**AC servo motor, 100 W, for 42 mm mounts**

**Who needs it**
- A supplier that builds feeder and handling modules for a large electronics maker. Its prices are renegotiated every year, and so will ours be.
- It needs a compact keyed-shaft motor with position feedback. Holding without current is not needed.
- Volume: 50,000 a year. A middle-priced product, in which cost weighs as much as precision.

**Performance**
- 100 W: 0.32 N·m continuous at 3,000 rpm, 0.95 N·m peak, 5,000 rpm top speed
- 10,000 counts a turn, true within 0.1°
- Rotor inertia up to 0.04 kg·cm²
- Shaft loads: 68 N radial at mid-length, 58 N axial either way
- Bearing life 20,000 h at 3,000 rpm under these loads

**Fits to**
- Pilot 22 h7, 2 mm high; 42 mm square flange; four M3 socket screws on a 48 mm circle, heads on the motor's side
- Shaft 8 h6, 24 mm long, 3 mm key, M3 thread in the tip
- Customer's 100 V drive: 1.6 A continuous, 4.8 A peak; feedback at 5 V, up to 150 mA, over a serial pair
- Two leads with four-way and six-way plugs

**Limits**
- Up to 105 mm behind the mounting face
- Motors stand side by side at 48 mm pitch; one side may rise to 38 mm over the axis, leads excepted
- Up to 0.6 kg with leads

**Environment**
- Dust and water jets: IP65, except shaft passage and plugs
- Air 0 to 40 °C; continuous rating on a 130 × 120 × 12 mm aluminium plate
- Class B insulation, protective earth
- A 50 N pull on either lead must not reach its connections

**Making it**
- We have presses, machining, winding, moulding and electronics assembly. Suppliers cover castings, forgings, profiles, sintered parts, rubber, grinding, coatings, magnets and bearings.

# The design

**What the ratings ask of the shaft**

The drive's 1.6 A must give 0.32 N·m, so the motor needs at least 0.20 N·m/A. At 5,000 rpm its back voltage must stay well under 100 V.

The 68 N load acts 12 mm in front of the mounting face. With bearings centred 5 and 63.5 mm behind that face, the front one carries 68 × 75.5/58.5 = 88 N and the rear one 20 N. Bending at the front bearing is 68 × 17 mm on an 8 mm section: 1,156/50.3 = 23 MPa. Tripled for notches, that is 69 MPa; C45 steel endures about 250 MPa in rotating bending.

**A small rotor inside, not a shell outside**

An outer rotor would give more torque per length. But a magnet shell of 36 mm outside, 2 mm thick and 34 mm long, has 0.16 kg·cm² by itself, four times the limit. An inner rotor of 18.4 mm comes to about 0.034 in all.

The rated torque then asks for an air-gap shear of 0.32/(2π × 0.0092² × 0.034) = 18 kPa, which is reasonable without a fan.

Two closed neodymium rings, each 17 mm long, are bonded on a turned steel core. At 5,000 rpm their rim runs at only 4.8 m/s, so no sleeve is needed and the air gap can be 0.4 mm. The stator bore is 19.2 mm, so a 19 mm front bearing passes through it. Both bearings can therefore go on the shaft before balancing.

**Getting copper into a 38 mm stator**

A one-piece stator needs a winding needle in each slot. The slot mouth is 1.0 mm wide, and two 0.125 mm films leave 0.75 mm. That is too narrow for a needle carrying 0.3 mm wire, and the needle's lane would also cost copper. I split the stator into twelve teeth. Each is wound in the open with 90 turns, then they close into a ring with a tongue and a groove at every joint.

Each tooth is 68 stamped sheets of 0.5 mm, interlocked in the die. Moulded PBT insulators cover the ends, folded polyester film lines the slots, and a flat film parts neighbouring coils.

Each phase has two parallel branches of two 1.9 ohm coils, so 1.9 ohms. At 1.6 A the copper loses 3 × 1.6² × 1.9 = 15 W cold and about 20 W hot. I estimate 0.216 N·m/A. This gives 0.216/√3 × 524 rad/s = 65 V between lines at top speed.

A four-layer ring board joins all 24 coil ends and brings the phases out on a tab. That replaces hand-laid wiring at 600,000 coils a year.

**A housing that leaves room for screw heads**

A die-cast cup with flange and frame in one would save a joint. But 1.5° of draft over 54 mm takes 1.4 mm a side, and the frame's wall is only 1.3 to 1.5 mm thick where its rear bore passes the middle of each side. An extruded 6063 frame has no draft. Die-cast A380 flange and bracket close its ends, and four M2.5 × 65 screws tie the three together.

The frame's corners are recessed to 14 mm from the centre lines, which clears an M3 head by 0.2 mm. The encoder cover stands about 0.6 mm into the head's straight path, so each mounting screw enters from the side, next to the frame; the key then passes the cover.

The frame is heated to 170 °C and shrunk on the stator over retaining compound. It grows 23e-6 × 150 × 38 = 0.13 mm, against 0.08 mm of interference. It is anodised before machining, so its end faces are bare and earth both castings.

**Which bearing holds the shaft**

A fixed front bearing would take the thrust nearest the load. But the aluminium housing grows about 0.05 mm more than the steel shaft over the bearing span, and that would shift the encoder's gap. I fix the rear bearing, a 626, between a lip and a screwed keeper. The front one, a 698, slides, and a 25 N wave washer preloads both.

The worst thrust on the rear bearing is 58 + 25 = 83 N. Its equivalent load is about 0.56 × 20 + 1.55 × 83 = 140 N. With a 2.34 kN rating, life is (2,340/140)³ × 10⁶/(60 × 3,000) = 26,000 h. The front one sees about 100 N on a 2.24 kN rating, which gives some 62,000 h.

**Reading 10,000 counts beside a hot winding**

An on-axis magnetic chip is cheaper, but is commonly out by several tenths of a degree before calibration. I choose a glass disc with 2,500 lines. At 10 mm radius the pitch is 25 µm, and four edges a line give 10,000 counts. Centring within 0.005 mm and a similar amount of bearing play give 0.01/10 rad, or 0.06°.

Disc and mask stand 0.2 mm apart, set by a chosen shim under the aluminium hub. A moulded holder keeps dust from the disc, spaces the boards 8 mm apart and aims the emitter. The air there reaches about 95 °C, so the encoder's electronics are rated for at least 105 °C.

**Two leads out of one side**

Neighbouring motors leave no room at the flanks, so both leads leave on top. The power lead enters a moulded hood; two ribs bite 0.5 mm a side into its jacket. The phases are soldered to the ring board's tab, the earth core to a tag screwed to the frame.

The encoder lead leaves a seat sloped at 35°. A clamp presses a rubber bung into a bore there. The passage behind is 7 × 3.5 mm and lets the board plug through, so the lead arrives as a finished harness. Our mould slides run only square to the pull, so the three holes square to this slope are drilled in a jig.

O-rings seal the frame's two ends and the cover. Their mouths open at 20°, wider than the free rings, so none is cut at assembly.

**Order of assembly and service**

Wind the teeth, close the ring, add the barriers, shrink on the frame, solder the ring board and varnish. Then set the stator on the flange. The rotor goes in with both bearings and the bracket, held between centres because the magnets pull sideways. Tie screws, earth, phases and hood follow.

In a clean room, align the detector board, choose the shim, fit the hub and centre the disc. Then add holder, main board, cover and clamp. Slack behind the main board lets the cover come off with its plug in, so the main board can be replaced; the disc's angle to the poles must then be stored anew. The stator cannot be repaired.

**Check against the brief**

- 100 W, torque and speeds: to be tested; the estimate gives 8% over the needed torque per ampere. Magnets at 100 °C lose about 9%, so it must first be worked out hot; if it falls short, turns or stack must grow.
- Counts: met, 10,000. Accuracy: 0.06° calculated, to be tested.
- Inertia: met, about 0.034 of 0.04 kg·cm².
- Shaft loads: met, 69 of 250 MPa in bending, and 83 N of thrust against about 220 N, a quarter of the 626's static rating. Life: 26,000 h of rolling fatigue against 20,000 h, but the grease's life at about 97 °C isn't shown; the bearing supplier must work it out and name the grease.
- Pilot 22 h7 × 2 mm, flange 42 mm, screw circle 48 mm, shaft 8 h6 × 24 mm, key 3 mm, thread M3, plugs of four and six ways: met as drawn.
- Drive: to be tested; the estimate gives 65 V at top speed. Feedback: to be tested; I expect about 120 mA.
- Length: met, 94.8 of 105 mm including screw heads. Height: met, 34 of 38 mm. Width: met, about 42.1 mm over the label at 48 mm pitch.
- Mass: met by estimate, 0.5 of 0.6 kg.
- IP65: to be tested.
- Continuous rating and class B: to be tested. I expect 97 °C on the case and about 110 °C beside the winding.
- Protective earth: provided by the tag and the frame's bare end faces; the bond is to be tested.
- Lead pull: to be tested; I expect some 60 N for the encoder lead. The grip of the power lead's ribs still has to be worked out.
- Cost: not costed; it must be, for 50,000 a year, before release.

The trade-offs are mine. The shaft passage is a plain gap, so liquid at the shaft needs a seal in the machine. No sensor watches the winding; the drive must limit overload, which the buyer has yet to confirm. A pull on the shaft can close the 0.2 mm encoder gap by 0.12 mm; the signal has to be tested under that pull. The encoder's margin is only about 10 °C, so its air must be measured at rated load.

At 97 °C the bare case burns a hand at a touch. Our manual therefore demands a fixed guard round the whole row of motors that lets air through. The customer's machine has to provide it; the model doesn't have it. Until the buyer agrees to that, the hazard stays open. For whoever opens that guard, a yellow hot-surface sign, 23 mm wide, is glued to the encoder cover's back, since the next motor hides the rating label. That label is printed with our name, type, serial number and "for 100 V drives", and with 100 W, 0.32 N·m, 3,000 rpm, 1.6 A, IP65 and class B once their tests are passed; the model draws it without its print.

design.py (build123d, millimetres) builds the pieces and their assembly, and ends with product, the parts list, where each made piece names the folder of its shop programs. Its other words: bodies: what moves as one, the first standing still; joins: how the copies of a body hold; joints: a tree, each at 0 in the pose drawn; flexible: thin and springy; cables: drawn only; order: each copy with the way it comes from, and how far; show: about six seconds of the product at work; stands: false if it is held, hung or bolted down; mounted: what a wall, door or bench holds; set: formed after fitting; yearly: how many are made in a year; spec: the ratings, loads, sizes and flows of such a product; turn: leaves its place by turning; drives: what moves each axis; tolerances: datums, sizes and fits that matter, by piece. Part 1 of 2:

FILE: design.py
"""AC servo motor, 100 W, 42 mm flange.

Pieces on the shaft's line are drawn about z, which runs from the shaft end to the encoder; their +y is up.
Sizes named ..._AT are distances along that line from the mounting face, except TONGUE_AT, which is a radius from the axis.
"""
import math

from build123d import *


# Section of the housing
SIDE = 42
ARM = 14  # centre line to the wall of a corner recess, which takes an M3 socket head
RECESS_R = 3
ARM_R = 1.2
TIE_R, TIE_ANGLE = 21.8, 32.5
TIE_D, TIE_L, TIE_HOLE = 2.5, 65, 2.9
CAST_DRAFT = 1.5
MOULD_DRAFT, SHUT_OFF_DRAFT = 1, 4
ROOT_R = 0.8  # inside corners of castings and mouldings

# Flange
FLANGE_T = 7
FLANGE_CORNER = 3
FLANGE_EDGE = 0.4
PAD_T, PAD_W, PAD_ARM, PAD_RECESS_R = 1, 40.8, 13.6, 3.4
PILOT_D, PILOT_H = 22, 2  # h7
DISH_D, DISH_DEPTH = 18.4, 0.4
SHAFT_HOLE = 9
MOUNT_PCD, MOUNT_D = 48, 3.4
DIMPLE_PITCH, DIMPLE_DEPTH = 31, 1.2  # the square of NEMA 17
TIE_SINK = 3.5
FLANGE_WALL = 3.2
FRONT_BOSS_D, FRONT_BOSS_AT = 24, 9
FLANGE_RIBS, FLANGE_RIB_W, FLANGE_RIB_AT = 6, 1.8, 6.5

# Spigots and their O-rings
SPIGOT_L, SPIGOT_WALL, SPIGOT_EDGE = 3.2, 2.2, 0.3
SPIGOT_PLAY = 0.04
CORD, GROOVE_W, GROOVE_DEPTH, GROOVE_LAND = 1, 1.3, 0.75, 1
RING_LEAD = 20  # degrees; each mouth is wider than the O-ring that enters it, and its cone is as long as the land behind the groove
LEAD_IN = 0.4

# Frame
FRAME_AT, FRAME_L = FLANGE_T + PAD_T, 54
RIB_PITCH, RIB_GROOVES = 0.6, 43
RIB_DEPTH = 0.2  # round-crested ribs with a sharp groove between them, from the extrusion die
FRONT_BORE, STATOR_D, REAR_BORE = 37, 38, 39  # the rear bore keeps 1.6 from the live pins and their lands
WINDOW_AT, WINDOW_W, WINDOW_L, WINDOW_R = 56.4, 11.4, 5.4, 1.7
EARTH_X, EARTH_AT = 8.8, 58.1
DOWEL_AT, DOWEL_D, DOWEL_L, DOWEL_WALL, DOWEL_IN = 50, 1.5, 4, 0.3, 0.8  # spring pin under the hood that clocks the stator

# Stator
TEETH = 12
STACK_AT, STACK_L = 17, 34
SHEET_T = 0.5
SHEETS = round(STACK_L / SHEET_T)
SHRINK = 0.08  # interference in the frame's H7 seat, on the diameter, which still grips at rated heat; the closed ring is gauged within 0.02
AIR_GAP = 0.4
YOKE_X, TOOTH_W = 16.4, 2.6
SHOE_X, SHOE_TIP_X, SHOE_W = 10.6, 10.1, 4
SLOT_R = 0.4
TONGUE_AT, TONGUE_R, TONGUE_PLAY = 18, 0.4, 0.02
KEYWAY_X, KEYWAY_W = 18, DOWEL_D + 0.1  # in the back of each tooth
PEG_X, PEG_Y, PEG_HOLE, PEG_L = 17.5, 2.6, 1, 1.4
INTERLOCK_X, INTERLOCK_D, INTERLOCK_H, INTERLOCK_GRIP = (12.4, 16.5), 1, 0.25, 0.02
LINER_T, LINER_OVER = 0.125, 1.4  # 1.5 of creepage round each end
FLAP_L, FILM_PLAY = 1.8, 0.02  # the flap covers the joint in the yoke by more than the creepage
BARRIER_T, BARRIER_W, BARRIER_EAR, BARRIER_CORNER = 0.25, 6.5, 1.5, 0.5
BARRIER_R, BARRIER_OVER = 10.3, 4.4  # its inner edge, from the axis; it stands out of the stack as far as the end turns
SADDLE_H, SADDLE_R, CHEEK_H, WALL_H, POST_H = 1.7, 0.5, 3.3, 3.7, 4.7
WALL_R, WALL_W, POST_W = 18.3, 8, 1.6
PIN_D, PIN_L, PIN_EDGE, PIN_X, PIN_Y, PIN_DEPTH = 0.6, 5, 0.1, 17.1, 2.2, 2.4
WIRE_D, TURNS, COIL_OHMS = 0.3, 90, 1.9
WRAP_D, WRAP_H = 1.16, 0.7
BOARD_T = 1
RING_BOARD_AT = STACK_AT + STACK_L + POST_H
RING_BOARD_OD, RING_BOARD_ID = 37, 20
TAB_W, TAB_TOP, TAB_R = 10, 26.3, 1
PIN_HOLE = 0.9
PHASE_PITCH, PHASE_Y, PHASE_HOLE = 3.2, 24.2, 1

# Rotor
POLES = 10
CORE_D, CORE_BORE, SHOULDER_D, SHOULDER_L = 14.2, 9, 15.8, 1
CORE_AT, CORE_L = STACK_AT - SHOULDER_L, STACK_L + SHOULDER_L
CORE_GRIP, LAND_L, LAND_RAMP = 0.02, 6, 0.8  # the core is pressed onto two lands of the shaft
MAGNETS, MAGNET_T, MAGNET_EDGE = 2, 2, 0.3  # closed rings, end to end
MAGNET_L = STACK_L / MAGNETS
BOND = 0.1  # elastic adhesive, cured hot, which takes up what the steel grows more than the magnet
MAGNET_BORE = CORE_D + 2 * BOND
ROTOR_D = MAGNET_BORE + 2 * MAGNET_T
STATOR_BORE = ROTOR_D + 2 * AIR_GAP  # the front bearing passes through it

# Bearings: bore, outside, width, and outside of the inner ring
FRONT_BEARING, FRONT_BEARING_AT = (8, 19, 6, 11.5), 2  # 698, with radial play MC4
REAR_BEARING, REAR_BEARING_AT = (6, 19, 6, 10.2), 60.5  # 626, with radial play MC4, which gives 0.1 along the shaft once it is pressed on
LIP_AT = REAR_BEARING_AT + REAR_BEARING[2]
SEAT_PLAY = 0.01  # of the outer rings in their seats
WAVE_OD, WAVE_ID, WAVE_T, WAVE_H = 18.6, 15.3, 0.25, 1  # free height 1.9

# Rear bracket
BRACKET_AT, BRACKET_T = FRAME_AT + FRAME_L, 3.5
COVER_AT = BRACKET_AT + BRACKET_T
LOCK_OD, LOCK_T = 4.8, 0.6  # spring washers of the tie, hood and earth screws, JIS B 1188
SPOT_D, SPOT_DEPTH = 6, 0.2
REAR_BOSS_D, LIP_D, LIP_T, ROOM_DEPTH = 23, 16, 1.8, 2.3
NIP = 0.15  # the rear bearing stands out of its seat by more than its width can be under size
DECK_AT = LIP_AT + LIP_T
COVER_BORE, COLLAR_H, COLLAR_ID = 36, 4.3, 30.6
POST_RISE = 0.7  # of the encoder's five posts over the collar, which no copper touches
COVER_PLAY = 0.2
COVER_RING_D, COVER_CORD, COVER_GROOVE_W, COVER_GROOVE_DEPTH, COVER_GROOVE_LAND = 33.5, 1.5, 2, 1.15, 1.3
KEEPER_OD, KEEPER_T, KEEPER_EAR_D = 23, 1.5, 5.2
KEEPER_AT = REAR_BEARING_AT - KEEPER_T
KEEPER_R, KEEPER_ANGLE, KEEPER_SCREWS, KEEPER_BOSS_D = 12, 110, 3, 4.8

# Shaft
SHAFT_D, SHAFT_OUT = 8, 24  # h6
SHAFT_EDGE = 0.4
KEY_W, KEY_L, KEYWAY_L, KEYWAY_DEPTH = 3, 12.5, 14, 1.8  # JIS B 1301
KEY_GRIP = 0.02  # P9
TIP_THREAD, TIP_DEPTH = 3, 6
COLLAR_D, NECK_D = 10.5, 8.6
RUN_OUT_D, RUN_OUT_L = 7.8, 2  # for the grinding wheel, between the output end and the front bearing's seat
TAIL_D, TAIL_END_AT, TAIL_THREAD, TAIL_DEPTH = 5, 72, 2.5, 6
SEAT_GRIP = 0.004  # k5 under the bearings
TAIL_PLAY = 0.01

# Encoder
DETECTOR_BOARD_AT = COVER_AT + COLLAR_H + POST_RISE
HOLDER_AT, HOLDER_H = DETECTOR_BOARD_AT + BOARD_T, 8
MAIN_BOARD_AT = HOLDER_AT + HOLDER_H
ENCODER_D, ENCODER_FLAT, HOLDER_WALL = 34.8, 14.4, 1.2
ENCODER_SCREW_R, ENCODER_SCREW_ANGLES, DETECTOR_SCREW_ANGLES, ENCODER_BOSS_D = 14.9, (42, 180, 312), (21, 215), 4
ENCODER_HOLE = 2.4  # leaves 0.2 each way to align the mask
HEAD_NOTCH_W, HEAD_NOTCH_H = 4.8, 2.1
LOCATOR_R, LOCATOR_ANGLES, LOCATOR_D, LOCATOR_BOSS_D = 15, (158, 335), 1.5, 3.4
DETECTOR_HOLE = 10.4
CHIP_W, CHIP_H = 5, 0.9
# 2500 lines of 25 um; the beam's 1 degree blurs them by 7 um, and 60% of their contrast reaches the mask
MASK_GAP = 0.2  # set within 0.025 by the choice of shim, with the wave washer pressing
SHIM_OD, SHIM_T = 10, 0.5  # chosen from 0.2 to 0.8, in steps of 0.05
DISC_AT, DISC_OD, DISC_ID, DISC_T, TRACK_R = HOLDER_AT + CHIP_H + MASK_GAP, 24, 8, 1, 10
DISC_FLOAT = 0.1  # on the hub's spigot, to centre the track
HUB_AT = LIP_AT + SHIM_T
HUB_SLEEVE_D, HUB_FLANGE_D, HUB_FLANGE_T, HUB_END_AT, HUB_END_T = 8.4, 12, 0.7, 75, 2.2
LED_D, LED_H, LED_RIM_D, LED_RIM_H, LED_LENS_H = 4.7, 4.8, 5.4, 0.3, 1.2  # TO-46
LED_PITCH, LED_LEAD, LED_HOLE, LED_STAND_OFF = 2.54, 0.45, 0.7, 0.5
LED_TUBE_D, LED_TUBE_AT = 7.6, 74.2
HEADER_PINS, HEADER_PITCH, HEADER_Y, HEADER_PIN, HEADER_HOLE = 9, 1.27, -13.7, 0.4, 0.65
HEADER_W, HEADER_BAR, HEADER_OUT, HEADER_TAIL = 2.1, 1, 3.5, 2.3
STRIP_H, STRIP_DEPTH, STRIP_HOLE = 4.3, 4, 0.7  # the socket strip that takes the header
SOCKET_PITCH, SOCKET_Y = 1, 8.9
SOCKET_SIZE, SOCKET_PLUG_SIZE, SOCKET_DEPTH = (7, 5.35, 3.2), (5.4, 5.2, 2), 3.8  # Molex Pico-Clasp

# Flat seals under the clamp and the hood
SEAL_T, SEAL_SQUEEZE = 1.3, 0.3
SEAL_GAP = SEAL_T - SEAL_SQUEEZE

# Encoder cover, with its outlet
COVER_L = 27.2
COVER_DRAFT = 0.6
COVER_LONG_ARM, COVER_SHORT_ARM = 14.8, 13.4
COVER_RECESS_R, COVER_EDGE = 4, 0.8
COVER_WALL = 2
COVER_SCREW_R, COVER_SCREW_ANGLE, COVER_SCREW_L = 21.6, 57, 30
NOTCH_D, NOTCH_DEPTH = 5.3, 3.3
OUTLET_W, OUTLET_FOOT, OUTLET_RIDGE_L, OUTLET_REAR, OUTLET_SLOPE = 22.6, 24, 10, 26, 35
OUTLET_BLEND = 0.8
OUTLET_RIDGE = OUTLET_FOOT + OUTLET_RIDGE_L * math.tan(math.radians(OUTLET_SLOPE))
CLAMP_S = 6.2  # from the foot of the slope to the lead
CLAMP_LOW, CLAMP_HIGH, CLAMP_T, CLAMP_BACK, CLAMP_CORNER, CLAMP_EDGE = -4.9, 5.6, 2.6, 1.6, 1.2, 0.9
CLAMP_SCREW_X, CLAMP_SCREW_D, CLAMP_SCREW_L = 8, 2.2, 9.5
GLAND_D, GLAND_H, BUNG_H, JACKET_DEPTH = 9, 4.6, 3.2, 5  # the bore in the cover that closes the seal's bung on the lead
GLAND_GRIP = 0.15  # a side, in that bore and again on the jacket
PASSAGE_SIZE, PASSAGE_Z = (7, 3.5, 1.4), 6.2  # width, height and corner of the slot that goes on from that bore and passes the board's plug
CLAMP_STOP_D, CLAMP_PILOT = 4.2, 1.8
CORING_LOW, CORING_HIGH = 19.8, 25
CORINGS = [(0, 8.2, 15.4), (-7.3, 4.2, 16.4), (7.3, 4.2, 16.4)]  # x, width and depth of the pockets in the outlet's back
FOOT_CORINGS, FOOT_CORING_D, FOOT_CORING_DEPTH = [(-6.6, 21), (6.6, 21)], 3.6, 5.6
SEAT_CORINGS, SEAT_CORING_SIZE, SEAT_CORING_FLOOR = [(-7.7, 8.4), (7.7, 8.4)], (4.2, 1.5, 0.6), 27
ENCODER_LEAD_D = 6
LABEL_AT, LABEL_L, LABEL_H, LABEL_T = 79.6, 21.5, 26.6, 0.1
SIGN_R = 14  # from the middle of the hot-surface sign to its corners, before they are rounded

# Hood: x across, y along the shaft from its front face, z up from its foot
HOOD_AT, HOOD_L, HOOD_H = 39.3, 25.7, 12
HOOD_W, HOOD_TOP_W, HOOD_SKIRT = 26.6, 20.4, 1.5
HOOD_TOP_L, HOOD_REAR_H = 17.7, 3.8
HOOD_EDGE = 0.6
HOOD_WALL = 1.6
HOOD_REAR_WALL = 4.2
HOOD_SCREW_X, HOOD_SCREW_Y = 8.2, 11.4
POCKET_W, POCKET_FLOOR = 5.4, 3.2
POCKET_WALL = 1.1
POWER_LEAD_D, POWER_LEAD_Z = 7.6, 5.2
MOUTH_W = 8.6
STOP_D = 4.6
WASHER_OD, WASHER_ID, WASHER_T = 5, 2.7, 0.5  # ISO 7092
GROMMET_W, GROMMET_L, GROMMET_GRIP = 10.8, 3.6, 0.2  # the grip is a side, on the jacket
JAW_W, JAW_T, JAW_PITCH, JAW_FLARE = 6.6, 1.2, 2.5, 6  # two ribs of the hood bite 0.5 a side into the jacket
BED_W, BED_H = 5.6, 2.6  # the seal's bed under the jacket there
JAW_Y = HOOD_WALL + GROMMET_L + SEAL_SQUEEZE
JAW_END = JAW_Y + JAW_PITCH + JAW_T
TAG_T, TAG_RING, TAG_W, TAG_BEND, TAG_TAIL = 0.3, 4.8, 2.2, 2.8, 4.4

# Plugs of the leads, 4.14 mm pitch
PLUG_PITCH, PLUG_L, PLUG_NOSE, PLUG_RIM = 4.14, 23.7, 9.5, 1.5
POWER_CORE_D, SIGNAL_CORE_D = 1.4, 0.8

CLEAR = {2: 2.3, 2.2: 2.5, 2.5: 2.8}  # clearance holes by thread
PITCH = {2: 0.4, 2.5: 0.45, 3: 0.5}
PAN = {2: (4, 1.6), 2.2: (4.2, 1.8), 2.5: (5, 2.1)}  # heads: across, high
FROM_BASE = (Align.CENTER, Align.CENTER, Align.MIN)


def polar(r, angle):
    return r * math.cos(math.radians(angle)), r * math.sin(math.radians(angle))


def tan(angle):
    return math.tan(math.radians(angle))


def around(r, first, count):
    return [polar(r, first + 360 * k / count) for k in range(count)]


TIES = around(TIE_R, TIE_ANGLE, 4)
MOUNTS = around(MOUNT_PCD / 2, 45, 4)
DIMPLES = around(DIMPLE_PITCH / math.sqrt(2), 45, 4)
COVER_SCREWS = around(COVER_SCREW_R, COVER_SCREW_ANGLE, 4)
KEEPER_HOLES = around(KEEPER_R, KEEPER_ANGLE, KEEPER_SCREWS)
ENCODER_SCREWS = [polar(ENCODER_SCREW_R, a) for a in ENCODER_SCREW_ANGLES]
DETECTOR_SCREWS = [polar(ENCODER_SCREW_R, a) for a in DETECTOR_SCREW_ANGLES]
POSTS = ENCODER_SCREWS + DETECTOR_SCREWS
LOCATORS = [polar(LOCATOR_R, a) for a in LOCATOR_ANGLES]
TOOTH_ANGLES = [k * 360 / TEETH for k in range(TEETH)]
PEGS = [(PEG_X, side * PEG_Y) for side in (-1, 1)]
INTERLOCKS = [(x, 0) for x in INTERLOCK_X]
PINS = [polar(math.hypot(PIN_X, PIN_Y), a + side * math.degrees(math.atan2(PIN_Y, PIN_X))) for a in TOOTH_ANGLES for side in (-1, 1)]
PHASE_PADS = [(k * PHASE_PITCH, PHASE_Y) for k in (-1, 0, 1)]
HEADER_HOLES = [((k - HEADER_PINS // 2) * HEADER_PITCH, HEADER_Y) for k in range(HEADER_PINS)]
LED_HOLES = [(TRACK_R, side * LED_PITCH / 2) for side in (-1, 1)]
HOOD_SCREWS = [(side * HOOD_SCREW_X, HOOD_SCREW_Y) for side in (-1, 1)]
CLAMP_SCREWS = [(side * CLAMP_SCREW_X, 0) for side in (-1, 1)]
SLOPE_WAY = Vector(0, *polar(1, OUTLET_SLOPE)[::-1])
SEAT = Plane(Vector(0, OUTLET_FOOT, 0) + SLOPE_WAY * CLAMP_S, x_dir=(-1, 0, 0), z_dir=(0, SLOPE_WAY.Z, -SLOPE_WAY.Y))  # the clamp's seat on the cover


def half_section(points, rounded=()):
    """A face for revolving about z, from (radius, z) corners; those whose numbers are listed are rounded."""
    with BuildSketch(Plane.XZ) as face:
        Polygon(*points, align=None)
        for k in rounded:
            fillet(face.vertices().sort_by_distance((*points[k], 0))[0], ROOT_R)
    return face.sketch


def taper(face, z0, z1, draft):
    """A sketch raised from z0 to z1, narrowing by the draft."""
    return [Solid.extrude_taper(f.moved(Location((0, 0, z0))), (0, 0, z1 - z0), draft) for f in (face.faces() if z1 > z0 else [-f for f in face.faces()])]


def discs(places, d):
    with BuildSketch() as face:
        with Locations(*places):
            Circle(d / 2)
    return face.sketch


def cross(side=SIDE, arms=(ARM, ARM), recess_r=RECESS_R):
    """The housing's section: a square whose corners are recessed for the mounting screws."""
    half = side / 2
    with BuildSketch() as face:
        Rectangle(side, side)
        with PolarLocations(0, 4):
            with Locations(arms):
                RectangleRounded(half, half, recess_r, align=(Align.MIN, Align.MIN), mode=Mode.SUBTRACT)
        fillet([v for v in face.vertices() if max(abs(v.X), abs(v.Y)) > half - 0.01], ARM_R)
    return face.sketch


def spigot_outline(bore, z, way):
    """(radius, z) corners of a spigot for that bore, from its root at z to its tip, with the O-ring's groove."""
    r, floor = (bore - SPIGOT_PLAY) / 2, bore / 2 - GROOVE_DEPTH
    steps = [(r, 0), (r, GROOVE_LAND), (floor, GROOVE_LAND), (floor, GROOVE_LAND + GROOVE_W), (r, GROOVE_LAND + GROOVE_W), (r, SPIGOT_L - SPIGOT_EDGE), (r - SPIGOT_EDGE, SPIGOT_L)]
    return [(x, z + way * h) for x, h in steps]


def make_flange():
    with BuildPart() as flange:
        with BuildSketch(mode=Mode.PRIVATE) as plate:
            RectangleRounded(SIDE, SIDE, FLANGE_CORNER)
        add(taper(plate.sketch, 0, FLANGE_T, CAST_DRAFT))
        fillet(flange.edges().group_by(Axis.Z)[-1], FLANGE_EDGE)
        chamfer(flange.edges().group_by(Axis.Z)[0], FLANGE_EDGE)
        add(taper(cross(PAD_W, (PAD_ARM, PAD_ARM), PAD_RECESS_R), FLANGE_T, FRAME_AT, CAST_DRAFT))
        # Pilot and spigot
        inside, tip = FRONT_BORE / 2 - SPIGOT_WALL, FRAME_AT + SPIGOT_L
        revolve(half_section([(0, -PILOT_H), (PILOT_D / 2 - LEAD_IN, -PILOT_H), (PILOT_D / 2, LEAD_IN - PILOT_H), (PILOT_D / 2, 0), (0, 0)]), Axis.Z)
        revolve(half_section([(0, FRAME_AT), *spigot_outline(FRONT_BORE, FRAME_AT, 1), (0, tip)]), Axis.Z)
        # Cored room round the bearing's boss, crossed by ribs
        lean = tan(2 * CAST_DRAFT)
        with BuildPart(mode=Mode.SUBTRACT) as room:
            revolve(half_section([(0, FRONT_BOSS_AT), (FRONT_BOSS_D / 2, FRONT_BOSS_AT), (FRONT_BOSS_D / 2 + lean * (FRONT_BOSS_AT - FLANGE_WALL), FLANGE_WALL),
                                  (inside - lean * (tip - FLANGE_WALL), FLANGE_WALL), (inside, tip), (0, tip)]), Axis.Z)
            fillet(room.edges().filter_by(GeomType.CIRCLE).group_by(Axis.Z)[0], 1)
            with BuildSketch(mode=Mode.PRIVATE) as ribs:
                with PolarLocations((inside + FRONT_BOSS_D / 2) / 2, FLANGE_RIBS):
                    Rectangle(inside - FRONT_BOSS_D / 2 + 2, FLANGE_RIB_W + 2 * lean * (FLANGE_RIB_AT - FLANGE_WALL))
            add(taper(ribs.sketch, FLANGE_WALL, FLANGE_RIB_AT, 2 * CAST_DRAFT), mode=Mode.SUBTRACT)
        revolve(half_section([(0, -PILOT_H), *flange_bore(), (0, FRONT_BOSS_AT)]), Axis.Z, mode=Mode.SUBTRACT)
        with Locations(Plane(origin=(0, 0, 0), z_dir=(0, 0, -1), x_dir=(1, 0, 0))):
            with Locations(*MOUNTS):
                Hole(MOUNT_D / 2, FLANGE_T)
            with Locations(*DIMPLES):
                Cylinder(MOUNT_D / 2, 2 * DIMPLE_DEPTH, mode=Mode.SUBTRACT)
            with Locations(*[(x, -y) for x, y in TIES]):
                CounterSinkHole(TIE_D / 2, TIE_SINK / 2, FRAME_AT, 90)
    return flange.part


def flange_bore():
    """(radius, z) corners from the pilot's face to the mouth of the bearing's seat."""
    seat, floor = (FRONT_BEARING[1] + SEAT_PLAY) / 2, FRONT_BEARING_AT - WAVE_H
    return [(DISH_D / 2, -PILOT_H), (DISH_D / 2 - DISH_DEPTH, DISH_DEPTH - PILOT_H), (SHAFT_HOLE / 2, DISH_DEPTH - PILOT_H), (SHAFT_HOLE / 2, floor),
            (seat, floor), (seat, FRONT_BOSS_AT - LEAD_IN), (seat + LEAD_IN, FRONT_BOSS_AT)]


def frame_section():
    """The extruded section: ribbed sides, a plain top for the hood's seal, and four tunnels for the tie screws."""
    with BuildSketch() as face:
        add(cross())
        roots = [(-RIB_DEPTH, (k - (RIB_GROOVES - 1) / 2) * RIB_PITCH) for k in range(RIB_GROOVES)]
        end = RIB_GROOVES * RIB_PITCH / 2
        with BuildSketch(mode=Mode.PRIVATE) as flutes:
            with BuildLine():
                TangentArc((0, -end), roots[0], tangent=(0, 1))
                for low, high in zip(roots, roots[1:]):
                    ThreePointArc(low, (0, low[1] + RIB_PITCH / 2), high)
                TangentArc((0, end), roots[-1], tangent=(0, -1))
                Polyline((0, end), (1, end), (1, -end), (0, -end))
            make_face()
        with PolarLocations(SIDE / 2, 2):
            add(flutes.sketch, mode=Mode.SUBTRACT)
        add(discs(TIES, TIE_HOLE), mode=Mode.SUBTRACT)
    return face.sketch


def frame_bore():
    """(radius, z) corners from the front mouth to the rear one; the stator stops on the shoulder."""
    front, seat, rear, shoulder, flare = FRONT_BORE / 2, STATOR_D / 2, REAR_BORE / 2, STACK_AT - FRAME_AT, GROOVE_LAND * tan(RING_LEAD)
    return [(front + flare, 0), (front, GROOVE_LAND), (front, shoulder), (seat, shoulder), (seat, shoulder + STACK_L), (rear, shoulder + STACK_L + (rear - seat) / tan(30)),
            (rear, FRAME_L - GROOVE_LAND), (rear + flare, FRAME_L)]


FRAME_TAPS = [(x, HOOD_AT + y - FRAME_AT) for x, y in HOOD_SCREWS] + [(EARTH_X, EARTH_AT - FRAME_AT)]  # x, z of the M2.5 threads


def make_frame():
    """Its end faces are bare: the tie screws clamp flange and bracket on them, and so bond both to the earth tag."""
    with BuildPart() as frame:
        extrude(frame_section(), FRAME_L)
        revolve(half_section([(0, 0), *frame_bore(), (0, FRAME_L)]), Axis.Z, mode=Mode.SUBTRACT)
        with BuildSketch(Plane.XZ.offset(-SIDE / 2)):  # window for the ring board's tab, threads and the stator pin's hole under the hood
            with Locations((0, WINDOW_AT - FRAME_AT)):
                RectangleRounded(WINDOW_W, WINDOW_L, WINDOW_R)
            with Locations(*FRAME_TAPS):
                Circle(2.5 / 2)
            with Locations((0, DOWEL_AT - FRAME_AT)):
                Circle(DOWEL_D / 2)
        extrude(amount=SIDE / 4, mode=Mode.SUBTRACT)
    return frame.part


def collar_outline():
    """(radius, z) corners of the bracket's collar for the cover, from root to tip, with the O-ring's groove."""
    r, floor, far = (COVER_BORE - COVER_PLAY) / 2, COVER_BORE / 2 - COVER_GROOVE_DEPTH, COVER_GROOVE_LAND + COVER_GROOVE_W
    steps = [(r, 0), (r, COVER_GROOVE_LAND), (floor, COVER_GROOVE_LAND), (floor, far), (r, far), (r, COLLAR_H - LEAD_IN), (r - LEAD_IN, COLLAR_H)]
    return [(x, BRACKET_T + h) for x, h in steps]


def bracket_bore():
    """(radius, z) corners from the mouth of the bearing's seat, which faces the rotor, to the back of its lip."""
    seat, mouth, floor = (REAR_BEARING[1] + SEAT_PLAY) / 2, REAR_BEARING_AT + NIP - BRACKET_AT, LIP_AT - BRACKET_AT
    return [(seat + LEAD_IN, mouth), (seat, mouth + LEAD_IN), (seat, floor), (LIP_D / 2, floor), (LIP_D / 2, floor + LIP_T)]


def bracket_body(stock=0):
    """The bracket before it is bored and drilled; stock lengthens the bearing's boss and the encoder's posts."""
    mouth, deck, rim, top = bracket_bore()[0][1] - stock, DECK_AT - BRACKET_AT, BRACKET_T + COLLAR_H, DETECTOR_BOARD_AT - BRACKET_AT + stock
    lean, inside = tan(2 * CAST_DRAFT), REAR_BORE / 2 - SPIGOT_WALL
    with BuildPart() as bracket:
        add(taper(cross(), 0, BRACKET_T, CAST_DRAFT))
        fillet(bracket.edges().group_by(Axis.Z)[-1], FLANGE_EDGE)
        # Towards the stator: spigot, bearing boss, and a boss round each of the keeper's screws
        revolve(half_section([(0, 0), *spigot_outline(REAR_BORE, 0, -1), (0, -SPIGOT_L)]), Axis.Z)
        room = [(0, -SPIGOT_L), (0, mouth), (REAR_BOSS_D / 2 - lean * (ROOM_DEPTH - mouth), mouth), (REAR_BOSS_D / 2, ROOM_DEPTH),
                (inside - lean * (SPIGOT_L + ROOM_DEPTH), ROOM_DEPTH), (inside, -SPIGOT_L)]
        revolve(half_section(room, rounded=(3, 4)), Axis.Z, mode=Mode.SUBTRACT)
        add(taper(discs(KEEPER_HOLES, KEEPER_BOSS_D), ROOM_DEPTH, mouth, 2 * CAST_DRAFT))
        # Towards the encoder: the cover's collar, and the posts that carry the encoder
        with BuildPart():
            revolve(half_section([(0, BRACKET_T), *collar_outline(), (0, rim)]), Axis.Z)
            revolve(half_section([(0, deck), (COLLAR_ID / 2 - lean * (rim - deck), deck), (COLLAR_ID / 2, rim), (0, rim)], rounded=(1,)), Axis.Z, mode=Mode.SUBTRACT)
        add(taper(discs(POSTS, ENCODER_BOSS_D), deck, top, 2 * CAST_DRAFT))
    return bracket.part


def make_bracket():
    top, bore = DETECTOR_BOARD_AT - BRACKET_AT, bracket_bore()
    with BuildPart() as bracket:
        add(bracket_body())
        revolve(half_section([(0, bore[0][1]), *bore, (0, bore[-1][1])]), Axis.Z, mode=Mode.SUBTRACT)
        with Locations((0, 0, BRACKET_T)):
            with Locations(*TIES):
                CounterBoreHole(CLEAR[TIE_D] / 2, SPOT_D / 2, SPOT_DEPTH, BRACKET_T)
            with Locations(*COVER_SCREWS):
                Hole(2.5 / 2, BRACKET_T)
        with Locations((0, 0, top)):
            with Locations(*KEEPER_HOLES):
                Hole(CLEAR[2] / 2, top + SPIGOT_L)
            with Locations(*POSTS):
                Hole(2 / 2, top)
    return bracket.part


def outlet_coring():
    """Blind pockets that thin the outlet, three in its back and two in its foot.."""
    with BuildPart() as coring:
        for x, wide, deep in CORINGS:
            with BuildSketch(mode=Mode.PRIVATE) as plan:
                with Locations((x, CORING_LOW)):
                    RectangleRounded(wide, CORING_HIGH - CORING_LOW, ROOT_R, align=(Align.CENTER, Align.MIN))
            add(taper(plan.sketch, COVER_L, COVER_L - deep, MOULD_DRAFT))
        add(taper(discs(FOOT_CORINGS, FOOT_CORING_D), 0, FOOT_CORING_DEPTH, MOULD_DRAFT))
    return coring.part


def seat_slots():
    """What a slide forms in the clamp's seat: the lead's passage, and two blind pockets that thin the ridge.."""
    with BuildPart() as slots:
        for place, (wide, high, r), floor in [((0, PASSAGE_Z), PASSAGE_SIZE, COVER_BORE / 2 - 1), *((place, SEAT_CORING_SIZE, SEAT_CORING_FLOOR) for place in SEAT_CORINGS)]:
            for y in (floor, OUTLET_RIDGE):
                lean = (y - floor) * tan(COVER_DRAFT)
                with BuildSketch(Plane.XZ.offset(-y)):
                    with Locations(place):
                        RectangleRounded(wide + 2 * lean, high + 2 * lean, r + lean)
            loft(ruled=True)
    return slots.part


def cover_notches():
    """Room for the tie screws' heads."""
    with BuildSketch() as plan:
        with PolarLocations(TIE_R + NOTCH_D / 2, 4, TIE_ANGLE):
            SlotCenterToCenter(NOTCH_D, NOTCH_D)
    return taper(plan.sketch, 0, NOTCH_DEPTH, SHUT_OFF_DRAFT)


def cover_blank():
    """The cover before its seat is drilled."""
    with BuildPart() as cover:
        with BuildSketch() as plan:
            add(cross(SIDE, (COVER_LONG_ARM, COVER_SHORT_ARM), COVER_RECESS_R))
            Rectangle(OUTLET_W, OUTLET_RIDGE + 1, align=(Align.CENTER, Align.MIN))
            fillet([v for v in plan.vertices() if math.dist((abs(v.X), v.Y), (OUTLET_W / 2, SIDE / 2)) < 0.001], OUTLET_BLEND)
        extrude(amount=COVER_L)
        draft(cover.faces() - cover.faces().filter_by(Plane.XY), Plane.XY, COVER_DRAFT)
        # Raised outlet: a wedge whose front slope is the clamp's seat
        with BuildSketch(Plane.YZ):
            Polygon((-SIDE, 0), (OUTLET_FOOT, 0), (OUTLET_RIDGE, OUTLET_RIDGE_L), (OUTLET_REAR, COVER_L), (-SIDE, COVER_L), align=None)
        extrude(amount=SIDE, both=True, mode=Mode.INTERSECT)
        fillet([e for e in cover.edges() if e.center().Z > COVER_L - 0.01 or e.center().Y > OUTLET_REAR and e.center().Z > OUTLET_RIDGE_L + 0.1], COVER_EDGE)
        deep, bore = COVER_L - COVER_WALL, COVER_BORE / 2
        room = [(0, 0), (bore + COVER_GROOVE_LAND * tan(RING_LEAD), 0), (bore, COVER_GROOVE_LAND), (bore - (deep - COVER_GROOVE_LAND) * tan(COVER_DRAFT), deep), (0, deep)]
        revolve(half_section(room, rounded=(3,)), Axis.Z, mode=Mode.SUBTRACT)
        add(cover_notches(), mode=Mode.SUBTRACT)
        add(taper(discs(COVER_SCREWS, CLEAR[2.5] + 2 * COVER_L * tan(COVER_DRAFT)), 0, COVER_L, COVER_DRAFT), mode=Mode.SUBTRACT)
        add(outlet_coring(), mode=Mode.SUBTRACT)
        add(seat_slots(), mode=Mode.SUBTRACT)
    return cover.part


def make_cover():
    with BuildPart() as cover:
        add(cover_blank())
        # The bung's bore and the screws' pilots are drilled square to the clamp's seat, since the mould's slides cannot run at its slant
        gland = half_section([(0, 0), (GLAND_D / 2, 0), (GLAND_D / 2, -GLAND_H), (0, -GLAND_H - GLAND_D / 2 / tan(59))])
        revolve(SEAT.location * gland, Axis(SEAT.origin, SEAT.z_dir), mode=Mode.SUBTRACT)
        with Locations(SEAT):
            with Locations(*CLAMP_SCREWS):
                Hole(CLAMP_PILOT / 2, CLAMP_SCREW_L - CLAMP_T)
    return cover.part


def clamp_outline():
    with BuildSketch() as face:
        with Locations((0, (CLAMP_LOW + CLAMP_HIGH) / 2)):
            RectangleRounded(OUTLET_W, CLAMP_HIGH - CLAMP_LOW, CLAMP_CORNER)
    return face.sketch


def make_clamp():
    with BuildPart() as clamp:
        add(taper(clamp_outline(), 0, CLAMP_T, 2 * MOULD_DRAFT))
        fillet(clamp.edges().group_by(Axis.Z)[-1], CLAMP_EDGE)
        split(bisect_by=Plane((0, CLAMP_HIGH - CLAMP_BACK, CLAMP_T), z_dir=(0, 1, 1)), keep=Keep.BOTTOM)  # the upper end runs on in the outlet's roof
        add(taper(discs([(0, 0)], ENCODER_LEAD_D + 0.4), 0, CLAMP_T, MOULD_DRAFT), mode=Mode.SUBTRACT)
        add(taper(discs(CLAMP_SCREWS, CLAMP_STOP_D), 0, -SEAL_GAP, 2 * MOULD_DRAFT))  # stops that limit the seal's squeeze
        add(taper(discs(CLAMP_SCREWS, CLEAR[CLAMP_SCREW_D]), -SEAL_GAP, CLAMP_T, MOULD_DRAFT), mode=Mode.SUBTRACT)
    return clamp.part


def make_clamp_seal():
    """Gasket and bung in one; the clamp presses the bung into the cover, where it is squeezed by a sixth, seals the jacket and holds it against some 60 N."""
    with BuildPart() as seal:
        extrude(clamp_outline(), SEAL_T)
        extrude(discs([(0, 0)], GLAND_D + 2 * GLAND_GRIP), -BUNG_H)
        chamfer(seal.edges().group_by(Axis.Z)[0], LEAD_IN)
        Hole(ENCODER_LEAD_D / 2 - GLAND_GRIP)
        with Locations(*CLAMP_SCREWS):
            Hole((CLAMP_STOP_D + 0.3) / 2)
    return seal.part


def make_label():
    """Rating plate, drawn without its print."""
    with BuildPart() as label:
        with BuildSketch():
            RectangleRounded(LABEL_L, LABEL_H, 0.5)
        extrude(amount=LABEL_T)
    return label.part


def make_heat_sign():
    """Hot-surface sign; its black symbol is drawn as openings, through which the dark cover shows."""
    wave = [(0.5 * math.sin(math.radians(a)), a / 60 - 2) for a in range(0, 361, 30)]
    with BuildPart() as sign:
        with BuildSketch() as plan:
            Polygon(*around(SIGN_R, 90, 3), align=None)
            fillet(plan.vertices(), 1)
            with Locations((0, -3.6)):
                Rectangle(12, 1.2, mode=Mode.SUBTRACT)
            with Locations((-3, 0), (0, 0), (3, 0)):
                Polygon(*[(x + 0.5, y) for x, y in wave], *[(x - 0.5, y) for x, y in wave[::-1]], align=None, mode=Mode.SUBTRACT)
        extrude(amount=LABEL_T)
    return sign.part


def hood_body(wall=0, rear=0):
    """The hood's outer shape, or the room that leaves these walls."""
    foot, top, high, lean = HOOD_W / 2 - wall, HOOD_TOP_W / 2 - wall * 0.8, HOOD_H - wall, tan(MOULD_DRAFT)
    knee = HOOD_REAR_H + rear - wall * 1.4
    with BuildPart() as body:
        with BuildSketch(Plane.XZ):
            Polygon((-foot, 0), (foot, 0), (foot - HOOD_SKIRT * lean, HOOD_SKIRT), (top, high), (-top, high), (HOOD_SKIRT * lean - foot, HOOD_SKIRT), align=None)
        extrude(amount=-HOOD_L)
        with BuildSketch(Plane.YZ):
            Polygon((wall, 0), (HOOD_L - rear, 0), (HOOD_L - rear - knee * lean, knee), (HOOD_TOP_L - wall * 0.4, high), (wall + high * lean, high), align=None)
        extrude(amount=HOOD_W, both=True, mode=Mode.INTERSECT)
    return body.part


def pockets(width):
    """Plan of the two screw pockets, open to the hood's sides."""
    with BuildSketch() as face:
        with Locations(*[(x * 1.5, y) for x, y in HOOD_SCREWS]):
            SlotCenterToCenter(HOOD_SCREW_X, width)
    return face.sketch


def arch(width, y0, y1, draft=MOULD_DRAFT):
    """A round-topped block about the power lead, standing on the hood's foot."""
    flare = POWER_LEAD_Z * tan(draft)
    with BuildPart() as block:
        with BuildSketch(Plane.XZ.offset(-y0)):
            with BuildLine():
                Polyline((-width / 2, POWER_LEAD_Z), (-width / 2 - flare, 0), (width / 2 + flare, 0), (width / 2, POWER_LEAD_Z))
                ThreePointArc((width / 2, POWER_LEAD_Z), (0, POWER_LEAD_Z + width / 2 * (1 - tan(draft))), (-width / 2, POWER_LEAD_Z))
            make_face()
        extrude(amount=y0 - y1)
    return block.part


def hood_room():
    """The room under the hood: a saddle for the grommet, two jaws that anchor the lead, and a way between the screw pockets to the terminals."""
    saddle = GROMMET_W - 2 * SEAL_SQUEEZE
    with BuildPart() as room:
        add(hood_body(HOOD_WALL, HOOD_REAR_WALL))
        add(taper(pockets(POCKET_W + 2 * POCKET_WALL), HOOD_H, 0, MOULD_DRAFT), mode=Mode.SUBTRACT)
        with BuildSketch(mode=Mode.PRIVATE) as cheeks:
            Rectangle(saddle + 2 * HOOD_WALL, 2 * JAW_END)
        add(taper(cheeks.sketch, HOOD_H, 0, MOULD_DRAFT), mode=Mode.SUBTRACT)
        with BuildPart():
            add(arch(saddle, 0, HOOD_L))
            with BuildSketch(mode=Mode.PRIVATE) as span:
                with Locations((0, HOOD_WALL + GROMMET_L / 2)):
                    Rectangle(HOOD_W, GROMMET_L + 2 * SEAL_SQUEEZE)
            add(taper(span.sketch, 0, HOOD_H, MOULD_DRAFT), mode=Mode.INTERSECT)
        add(arch(MOUTH_W, -1, HOOD_WALL, SHUT_OFF_DRAFT))
        add(arch(JAW_W, HOOD_WALL, JAW_END + 0.1, JAW_FLARE))
        with BuildPart():  # between the jaws the jacket swells again
            add(arch(MOUTH_W, 0, HOOD_L))
            with BuildSketch(mode=Mode.PRIVATE) as gap:
                with Locations((0, (JAW_Y + JAW_END) / 2)):
                    Rectangle(HOOD_W, JAW_PITCH - JAW_T + 0.2)
            add(taper(gap.sketch, 0, HOOD_H, MOULD_DRAFT), mode=Mode.INTERSECT)
    return room.part


def make_hood():
    with BuildPart() as hood:
        add(hood_body())
        fillet([e for e in hood.edges() if e.bounding_box().max.Z > HOOD_SKIRT + 0.01 or e.bounding_box().size.Z > 0.01], HOOD_EDGE)
        add(taper(pockets(POCKET_W + 2 * (HOOD_H - POCKET_FLOOR) * tan(MOULD_DRAFT)), HOOD_H, POCKET_FLOOR, MOULD_DRAFT), mode=Mode.SUBTRACT)
        add(hood_room(), mode=Mode.SUBTRACT)
        add(taper(discs(HOOD_SCREWS, STOP_D), 0, -SEAL_GAP, MOULD_DRAFT))  # stops that limit the seal's squeeze
        with Locations(*[(x, y, POCKET_FLOOR) for x, y in HOOD_SCREWS]):
            Hole(CLEAR[2.5] / 2, POCKET_FLOOR + SEAL_GAP)
    return hood.part


def make_hood_seal():
    """Gasket and grommet in one; z = 0 is the hood's foot."""
    far = HOOD_L - HOOD_REAR_WALL
    with BuildPart() as seal:
        with BuildSketch(Plane.XY.offset(-SEAL_GAP)) as plan:
            RectangleRounded(HOOD_W, HOOD_L, HOOD_EDGE, align=(Align.CENTER, Align.MIN))
            with BuildSketch(mode=Mode.SUBTRACT) as opening:
                with Locations((0, far)):
                    Rectangle(HOOD_W - 2 * HOOD_WALL - 0.6, far - HOOD_SCREW_Y - POCKET_W / 2 - POCKET_WALL, align=(Align.CENTER, Align.MAX))
                    Rectangle(MOUTH_W, far - JAW_END - 0.3, align=(Align.CENTER, Align.MAX))
                fillet(opening.vertices(), HOOD_EDGE)
            add(discs(HOOD_SCREWS, STOP_D + 0.3), mode=Mode.SUBTRACT)
        extrude(amount=SEAL_T)
        add(arch(GROMMET_W, HOOD_WALL, HOOD_WALL + GROMMET_L))
        with Locations((0, HOOD_WALL, 0)):
            Box(BED_W, JAW_END - HOOD_WALL, BED_H, align=(Align.CENTER, Align.MIN, Align.MIN))
        with BuildSketch(Plane.XZ):
            with Locations((0, POWER_LEAD_Z)):
                Circle(POWER_LEAD_D / 2 - GROMMET_GRIP)
        extrude(amount=-HOOD_L, mode=Mode.SUBTRACT)
    return seal.part


def shaft_steps():
    """(diameter, from, to) of the shaft's lengths, from the tip to the tail; ramps lead onto the front seat and the core's lands."""
    seat, collar, stack_end, land = FRONT_BEARING_AT - WAVE_H, FRONT_BEARING_AT + FRONT_BEARING[2], STACK_AT + STACK_L, CORE_BORE + CORE_GRIP
    return [(SHAFT_D, -SHAFT_OUT, seat - RUN_OUT_L), (RUN_OUT_D, seat - RUN_OUT_L + LEAD_IN, seat - LEAD_IN), (FRONT_BEARING[0] + SEAT_GRIP, seat, collar), (COLLAR_D, collar, CORE_AT),
            (land, CORE_AT, CORE_AT + LAND_L), (NECK_D, CORE_AT + LAND_L + LAND_RAMP, stack_end - LAND_L - LAND_RAMP),
            (land, stack_end - LAND_L, stack_end), (NECK_D, stack_end + LAND_RAMP, REAR_BEARING_AT),
            (REAR_BEARING[0] + SEAT_GRIP, REAR_BEARING_AT, LIP_AT - LEAD_IN), (TAIL_D - TAIL_PLAY, LIP_AT - LEAD_IN, TAIL_END_AT)]


def tap_hole(d, depth):
    """(radius, depth) corners of a blind tapped hole with its centre cone, and the drill's point beyond the thread."""
    core, drilled = (d - PITCH[d]) / 2, depth + 4 * PITCH[d]
    return [(d / 2 + 0.2, 0), (d / 2, 0.2 / tan(30)), (d / 2, depth), (core, depth), (core, drilled), (0, drilled + core * tan(20))]


def make_shaft():
    steps = shaft_steps()
    with BuildPart() as shaft:
        revolve(half_section([(0, -SHAFT_OUT), *[(d / 2, z) for d, *ends in steps for z in ends], (0, TAIL_END_AT)]), Axis.Z)
        leads = [(steps[0][0], steps[0][1])] + [(d, z) for d, _, z in steps[-2:]]
        chamfer([e for e in shaft.edges().filter_by(GeomType.CIRCLE) for d, z in leads if abs(e.radius - d / 2) + abs(e.arc_center.Z - z) < 0.001], SHAFT_EDGE)
        for end, way, d, depth in ((-SHAFT_OUT, 1, TIP_THREAD, TIP_DEPTH), (TAIL_END_AT, -1, TAIL_THREAD, TAIL_DEPTH)):
            revolve(half_section([(0, end), *[(r, end + way * z) for r, z in tap_hole(d, depth)]]), Axis.Z, mode=Mode.SUBTRACT)
        with BuildSketch(Plane.XZ.offset(KEYWAY_DEPTH - SHAFT_D / 2)):
            with Locations((0, -SHAFT_OUT)):
                SlotOverall(2 * KEYWAY_L, KEY_W - KEY_GRIP, rotation=90)
        extrude(amount=-KEYWAY_DEPTH, mode=Mode.SUBTRACT)
    return shaft.part


def make_key():
    """Square end at the origin, round end towards +y."""
    with BuildPart() as key:
        with BuildSketch():
            SlotOverall(2 * KEY_L, KEY_W, rotation=90)
            split(bisect_by=Plane.XZ, keep=Keep.BOTTOM)
        extrude(amount=KEY_W)
        chamfer(key.edges().filter_by(Plane.XY), 0.2)
    return key.part


def make_pan_screw(d, length, pointed=False):
    across, high = PAN[d]
    tip = [(d / 2, 0.8 * d - length), (0.1 * d, -length)] if pointed else [(d / 2, 0.12 * d - length), (0.38 * d, -length)]
    with BuildPart() as screw:
        with BuildSketch(Plane.XZ):
            with BuildLine():
                Polyline((across / 2, 0.42 * high), (across / 2, 0), (d / 2, 0), *tip, (0, -length), (0, high), (0.29 * across, high))
                RadiusArc((0.29 * across, high), (across / 2, 0.42 * high), 0.8 * high)
            make_face()
        revolve(axis=Axis.Z)
        for plane in (Plane.XZ, Plane.YZ):  # cross recess
            with BuildSketch(plane):
                Polygon((-0.28 * across, high), (-0.08 * across, 0.25 * high), (0.08 * across, 0.25 * high), (0.28 * across, high), align=None)
            extrude(amount=0.06 * across, both=True, mode=Mode.SUBTRACT)
    return screw.part


def make_tie_screw():
    head = 1.8 * TIE_D
    with BuildPart() as screw:
        revolve(half_section([(0, -TIE_L), (0.38 * TIE_D, -TIE_L), (TIE_D / 2, 0.3 - TIE_L), (TIE_D / 2, 0), (head / 2, 0), (head / 2, 0.9 * TIE_D), (0.45 * head, TIE_D), (0, TIE_D)]), Axis.Z)
        with BuildSketch(Plane.XY.offset(TIE_D)):
            RegularPolygon(1, 6, major_radius=False)
        extrude(amount=-0.55 * TIE_D, mode=Mode.SUBTRACT)
    return screw.part


def make_ring(od, bore, thick):
    with BuildPart() as ring:
        Cylinder(od / 2, thick, align=FROM_BASE)
        Hole(bore / 2)
    return ring.part


def make_lock_washer():
    with BuildPart() as washer:
        add(make_ring(LOCK_OD, TIE_D + 0.1, LOCK_T))
        Box(LOCK_OD, 0.3, 2 * LOCK_T, align=(Align.MIN, Align.CENTER, Align.CENTER), mode=Mode.SUBTRACT)
    return washer.part


def make_spring_pin():
    with BuildPart() as pin:
        Cylinder(DOWEL_D / 2, DOWEL_L, align=FROM_BASE)
        chamfer(pin.edges().filter_by(GeomType.CIRCLE), DOWEL_WALL / 2)
        Hole(DOWEL_D / 2 - DOWEL_WALL)
        Box(0.18, DOWEL_D, DOWEL_L, align=(Align.CENTER, Align.MAX, Align.MIN), mode=Mode.SUBTRACT)
    return pin.part


def make_o_ring(bore, cord):
    with BuildPart() as ring:
        Torus((bore + cord) / 2, cord / 2)
    return ring.part


def make_earth_tag():
    with BuildPart() as tag:
        Cylinder(TAG_RING / 2, TAG_T, align=FROM_BASE)
        Box(TAG_BEND, TAG_W, TAG_T, align=(Align.MIN, Align.CENTER, Align.MIN))
        Hole(WASHER_ID / 2)
        with BuildSketch(Plane.YZ.offset(TAG_BEND)):
            SlotOverall(2 * TAG_TAIL, TAG_W, rotation=90)
            split(bisect_by=Plane.XZ, keep=Keep.BOTTOM)
            with Locations((0, TAG_TAIL - TAG_W / 2)):
                Circle(0.5, mode=Mode.SUBTRACT)
        extrude(amount=TAG_T)
    return tag.part


def stator_keyway():
    with BuildSketch() as face:
        with Locations((KEYWAY_X, 0)):
            RectangleRounded(2 * KEYWAY_W, KEYWAY_W, SHEET_T / 2, align=(Align.MIN, Align.CENTER))
    return face.sketch


def tooth_outline():
    """One twelfth of the stator: yoke with tongue, groove and keyway, tooth, and shoe."""
    half, outer, bore = 180 / TEETH, (STATOR_D + SHRINK) / 2, STATOR_BORE / 2
    flank = [(YOKE_X, YOKE_X * tan(half)), (YOKE_X, TOOTH_W / 2), (SHOE_X, TOOTH_W / 2), (SHOE_TIP_X, SHOE_W / 2), (math.sqrt(bore**2 - SHOE_W**2 / 4), SHOE_W / 2)]
    other = [(x, -y) for x, y in flank]
    with BuildSketch() as face:
        with BuildLine():
            Polyline(polar(outer, half), *flank)
            ThreePointArc(flank[-1], (bore, 0), other[-1])
            Polyline(polar(outer, -half), *other)
            ThreePointArc(polar(outer, -half), (outer, 0), polar(outer, half))
        make_face()
        fillet([v for v in face.vertices() if abs(abs(v.Y) - TOOTH_W / 2) < 0.001], SLOT_R)
        add(discs([polar(TONGUE_AT, half)], 2 * TONGUE_R))
        add(discs([polar(TONGUE_AT, -half)], 2 * (TONGUE_R + TONGUE_PLAY)), mode=Mode.SUBTRACT)
        add(stator_keyway(), mode=Mode.SUBTRACT)
    return face.sketch

def make_end_lamination():
    """The last sheet of a stack: its interlocks are pierced through, so that the next stack parts from it."""
    with BuildPart() as lamination:
        extrude(tooth_outline(), SHEET_T)
        with Locations(*PEGS):
            Hole(PEG_HOLE / 2)
        with Locations(*INTERLOCKS):
            Hole(INTERLOCK_D / 2)
    return lamination.part


def make_lamination():
    """Two half-sheared pegs press into the pits of the next sheet."""
    with BuildPart() as lamination:
        extrude(tooth_outline(), SHEET_T)
        with Locations(*PEGS):
            Hole(PEG_HOLE / 2)
        extrude(discs(INTERLOCKS, INTERLOCK_D + INTERLOCK_GRIP), SHEET_T + INTERLOCK_H)
        extrude(discs(INTERLOCKS, INTERLOCK_D), INTERLOCK_H, mode=Mode.SUBTRACT)
    return lamination.part


def make_front_insulator():
    """Sits on a tooth's end at z = 0, on two pegs: a saddle for the wire between a cheek on the shoe and a wall on the yoke."""
    with BuildPart() as insulator:
        with BuildSketch(Plane.YZ.offset(SHOE_X - 0.2)) as saddle:
            Rectangle(TOOTH_W, SADDLE_H, align=(Align.CENTER, Align.MIN))
            fillet(saddle.vertices().group_by(Axis.Y)[-1], SADDLE_R)
        extrude(amount=YOKE_X - SHOE_X + 0.4)
        with BuildSketch(mode=Mode.PRIVATE) as cheek:
            add(tooth_outline())
            with Locations((SHOE_X, 0)):
                Rectangle(STATOR_D, STATOR_D, align=(Align.MIN, Align.CENTER), mode=Mode.SUBTRACT)
        extrude(cheek.sketch, CHEEK_H)
        with BuildSketch(mode=Mode.PRIVATE) as wall:
            Circle(WALL_R)
            with Locations((YOKE_X, 0)):
                Rectangle(WALL_R, WALL_W, align=(Align.MIN, Align.CENTER), mode=Mode.INTERSECT)
        add(taper(wall.sketch, 0, WALL_H, MOULD_DRAFT / 2))
        add(taper(stator_keyway(), WALL_H, 0, MOULD_DRAFT / 2), mode=Mode.SUBTRACT)
        add(taper(discs(PEGS, PEG_HOLE - 0.06), 0, -PEG_L, MOULD_DRAFT))
    return insulator.part


PIN_SEATS = [(PIN_X, side * PIN_Y, WALL_H - PIN_DEPTH) for side in (-1, 1)]


def make_rear_insulator():
    """The same, moulded round the coil's two pins, with a post that carries the ring board."""
    with BuildPart() as insulator:
        add(make_front_insulator())
        with BuildSketch(mode=Mode.PRIVATE) as post:
            with Locations((PIN_X, 0)):
                Rectangle(POST_W * 0.8, POST_W)
        add(taper(post.sketch, WALL_H, POST_H, MOULD_DRAFT))
        pin = make_pin()
        with Locations(*PIN_SEATS):
            add(pin, mode=Mode.SUBTRACT)
    return insulator.part


def slot_side(x, off):
    """The y at which a line that keeps so far from the slot's middle passes x."""
    return x * tan(180 / TEETH) - off / math.cos(math.pi / TEETH)


def liner_corners(inset=0):
    """The liner's outer face, or one so far within it: flap, yoke, flank, and the leg on the shoe, which runs on to the slot's middle."""
    along, across = Vector(polar(1, 180 / TEETH)), Vector(polar(1, 180 / TEETH + 90))
    shoe = Vector(SHOE_TIP_X - SHOE_X, (SHOE_W - TOOTH_W) / 2).normalized()
    root, off_shoe = Vector(SHOE_X, TOOTH_W / 2), Vector(shoe.Y, -shoe.X)
    leg = -(FILM_PLAY + (root + off_shoe * LINER_T).dot(across)) / shoe.dot(across)
    yoke, off = YOKE_X - inset, BARRIER_T / 2 + FILM_PLAY
    flap_end = Vector(YOKE_X, slot_side(YOKE_X, off)) - along * FLAP_L - across * inset
    return [flap_end, Vector(yoke, slot_side(yoke, off + inset)), Vector(yoke, root.Y + inset),
            root + Vector(off_shoe.X / (1 + off_shoe.Y), 1) * inset, root + shoe * leg + off_shoe * inset]


def make_liner():
    """Lines the iron on the coil's +y side, and shuts its half of the slot's mouth; z = 0 is the middle of the stack."""
    outside, inside = liner_corners(), liner_corners(LINER_T)
    with BuildPart() as liner:
        with BuildSketch():
            with BuildLine():
                FilletPolyline(*outside, radius=SLOT_R)
                FilletPolyline(*inside, radius=SLOT_R - LINER_T)
                Line(outside[0], inside[0])
                Line(outside[-1], inside[-1])
            make_face()
        extrude(amount=STACK_L / 2 + LINER_OVER, both=True)
    return liner.part


def make_barrier():
    """Flat film between two coils, caught behind the liners' legs; x runs outwards, and y = 0 is the stack's rear face, on which its ear stops."""
    with BuildPart() as barrier:
        with BuildSketch() as plan:
            with Locations((0, BARRIER_OVER)):
                Rectangle(BARRIER_W, STACK_L + 2 * BARRIER_OVER, align=(Align.MIN, Align.MAX))
                Rectangle(BARRIER_W + BARRIER_EAR, BARRIER_OVER, align=(Align.MIN, Align.MAX))
            chamfer(plan.vertices().group_by(Axis.Y)[0], 3 * BARRIER_CORNER)  # leads it into the slot
            fillet([v for v in plan.vertices() if v.Y > -0.001 and abs(v.X - BARRIER_W) > 0.001], BARRIER_CORNER)
        extrude(amount=BARRIER_T)
    return barrier.part


def make_coil():
    """The winding of one tooth, as the room that its turns fill, with both ends wrapped round their pins; z = 0 is the middle of the stack."""
    inner, outer, eye = SHOE_X + LINER_T, YOKE_X - LINER_T, TOOTH_W / 2 + LINER_T
    wrap = STACK_L / 2 + WALL_H
    with BuildPart() as coil:
        for x in (inner, outer):
            build = slot_side(x, BARRIER_T / 2 + LINER_T + 2 * FILM_PLAY) - eye
            with BuildSketch(Plane.YZ.offset(x)):
                RectangleRounded(2 * (eye + build), STACK_L + 2 * (SADDLE_H + build), build + SADDLE_R)
        loft(ruled=True)
        with BuildSketch(Plane.YZ):
            RectangleRounded(2 * eye, STACK_L + 2 * SADDLE_H, SADDLE_R)
        extrude(amount=YOKE_X, mode=Mode.SUBTRACT)
        fillet([e for f in coil.faces().filter_by(Plane.YZ) for e in f.edges()], WIRE_D)
        with BuildSketch(Plane.XY.offset(wrap)):
            with Locations((PIN_X, PIN_Y), (PIN_X, -PIN_Y)):
                Circle(WRAP_D / 2)
                Circle(PIN_D / 2, mode=Mode.SUBTRACT)
        extrude(amount=WRAP_H)
        for side in (-1, 1):
            start, end = Vector(outer - 1.2, side * 0.8, wrap - 0.3), Vector(PIN_X - WRAP_D / 2 + 0.15, side * (PIN_Y - 0.15), wrap + WRAP_H * 0.6)
            with Locations(Plane(start, z_dir=end - start)):
                Cylinder(WIRE_D / 2, (end - start).length, align=FROM_BASE)
    return coil.part


def make_pin():
    with BuildPart() as pin:
        Cylinder(PIN_D / 2, PIN_L, align=FROM_BASE)
        chamfer(pin.edges().filter_by(GeomType.CIRCLE), PIN_EDGE)
    return pin.part


def ring_board_outline():
    with BuildSketch() as face:
        Circle(RING_BOARD_OD / 2)
        Rectangle(TAB_W, TAB_TOP, align=(Align.CENTER, Align.MIN))
        fillet([v for v in face.vertices() if abs(abs(v.X) - TAB_W / 2) < 0.001], TAB_R)
        Circle(RING_BOARD_ID / 2, mode=Mode.SUBTRACT)
    return face.sketch


def make_ring_board():
    with BuildPart() as board:
        extrude(ring_board_outline(), BOARD_T)
        with Locations(*PINS):
            Hole(PIN_HOLE / 2)
        with Locations(*PHASE_PADS):
            Hole(PHASE_HOLE / 2)
    return board.part


# Rotor and bearings
def core_outline():
    """(radius, z) corners of the core's section; the magnets stop on its shoulder."""
    bore, outer, shoulder, edge = CORE_BORE / 2, CORE_D / 2, SHOULDER_D / 2, 0.2
    return [(bore, CORE_L - LEAD_IN), (bore + LEAD_IN, CORE_L), (outer - LEAD_IN, CORE_L), (outer, CORE_L - LEAD_IN), (outer, SHOULDER_L), (shoulder, SHOULDER_L),
            (shoulder, edge), (shoulder - edge, 0), (bore + LEAD_IN, 0), (bore, LEAD_IN)]


def make_core():
    with BuildPart() as core:
        revolve(half_section(core_outline()), Axis.Z)
    return core.part


def make_magnet():
    with BuildPart() as magnet:
        add(make_ring(ROTOR_D, MAGNET_BORE, MAGNET_L))
        chamfer(magnet.edges().filter_by(GeomType.CIRCLE), MAGNET_EDGE)
    return magnet.part


def ball_track(bearing):
    """Radius of the balls' circle, and of a ball."""
    bore, outside, _, _ = bearing
    return (bore + outside) / 4, (outside - bore) / 8.5


def make_inner_ring(bearing):
    bore, _, wide, shoulder = bearing
    track, ball = ball_track(bearing)
    with BuildPart() as ring:
        add(make_ring(shoulder, bore, wide))
        chamfer([e for e in ring.edges().filter_by(GeomType.CIRCLE) if e.radius < bore / 2 + 0.01], 0.3)
        with Locations((0, 0, wide / 2)):
            Torus(track, ball + 0.01, mode=Mode.SUBTRACT)
    return ring.part


def make_outer_ring(bearing):
    """The outer ring with its shields and balls."""
    _, outside, wide, shoulder = bearing
    r, shield, rim = outside / 2, shoulder / 2 + 0.2, outside / 2 - 1.5
    half = [(shield, 0.25), (rim, 0.25), (rim, 0), (r - 0.3, 0), (r, 0.3)]
    with BuildPart() as ring:
        revolve(half_section(half + [(x, wide - z) for x, z in half[::-1]]), Axis.Z)
        with Locations((0, 0, wide / 2)):
            Torus(*ball_track(bearing))
    return ring.part


def make_wave_washer():
    def wave(r):
        rise = (WAVE_H - WAVE_T) / 2
        return Edge.make_spline([(*polar(r, a), rise + rise * math.cos(math.radians(3 * a))) for a in range(0, 360, 10)], periodic=True)

    with BuildPart() as washer:
        extrude(Face.make_surface_from_curves(wave(WAVE_ID / 2), wave(WAVE_OD / 2)), WAVE_T, dir=(0, 0, 1))
    return washer.part


def make_keeper():
    """Lies on the rear bearing's outer ring; three screws draw it towards the bracket."""
    with BuildPart() as keeper:
        with BuildSketch() as plan:
            Circle(KEEPER_OD / 2)
            add(discs(KEEPER_HOLES, KEEPER_EAR_D))
            fillet([v for v in plan.vertices() if min(math.dist((v.X, v.Y), ear) for ear in KEEPER_HOLES) < KEEPER_EAR_D and math.hypot(v.X, v.Y) < KEEPER_OD / 2 + 0.001], 0.6)
        extrude(amount=KEEPER_T)
        Hole(LIP_D / 2)
        with Locations(*KEEPER_HOLES):
            Hole(2 / 2)
    return keeper.part
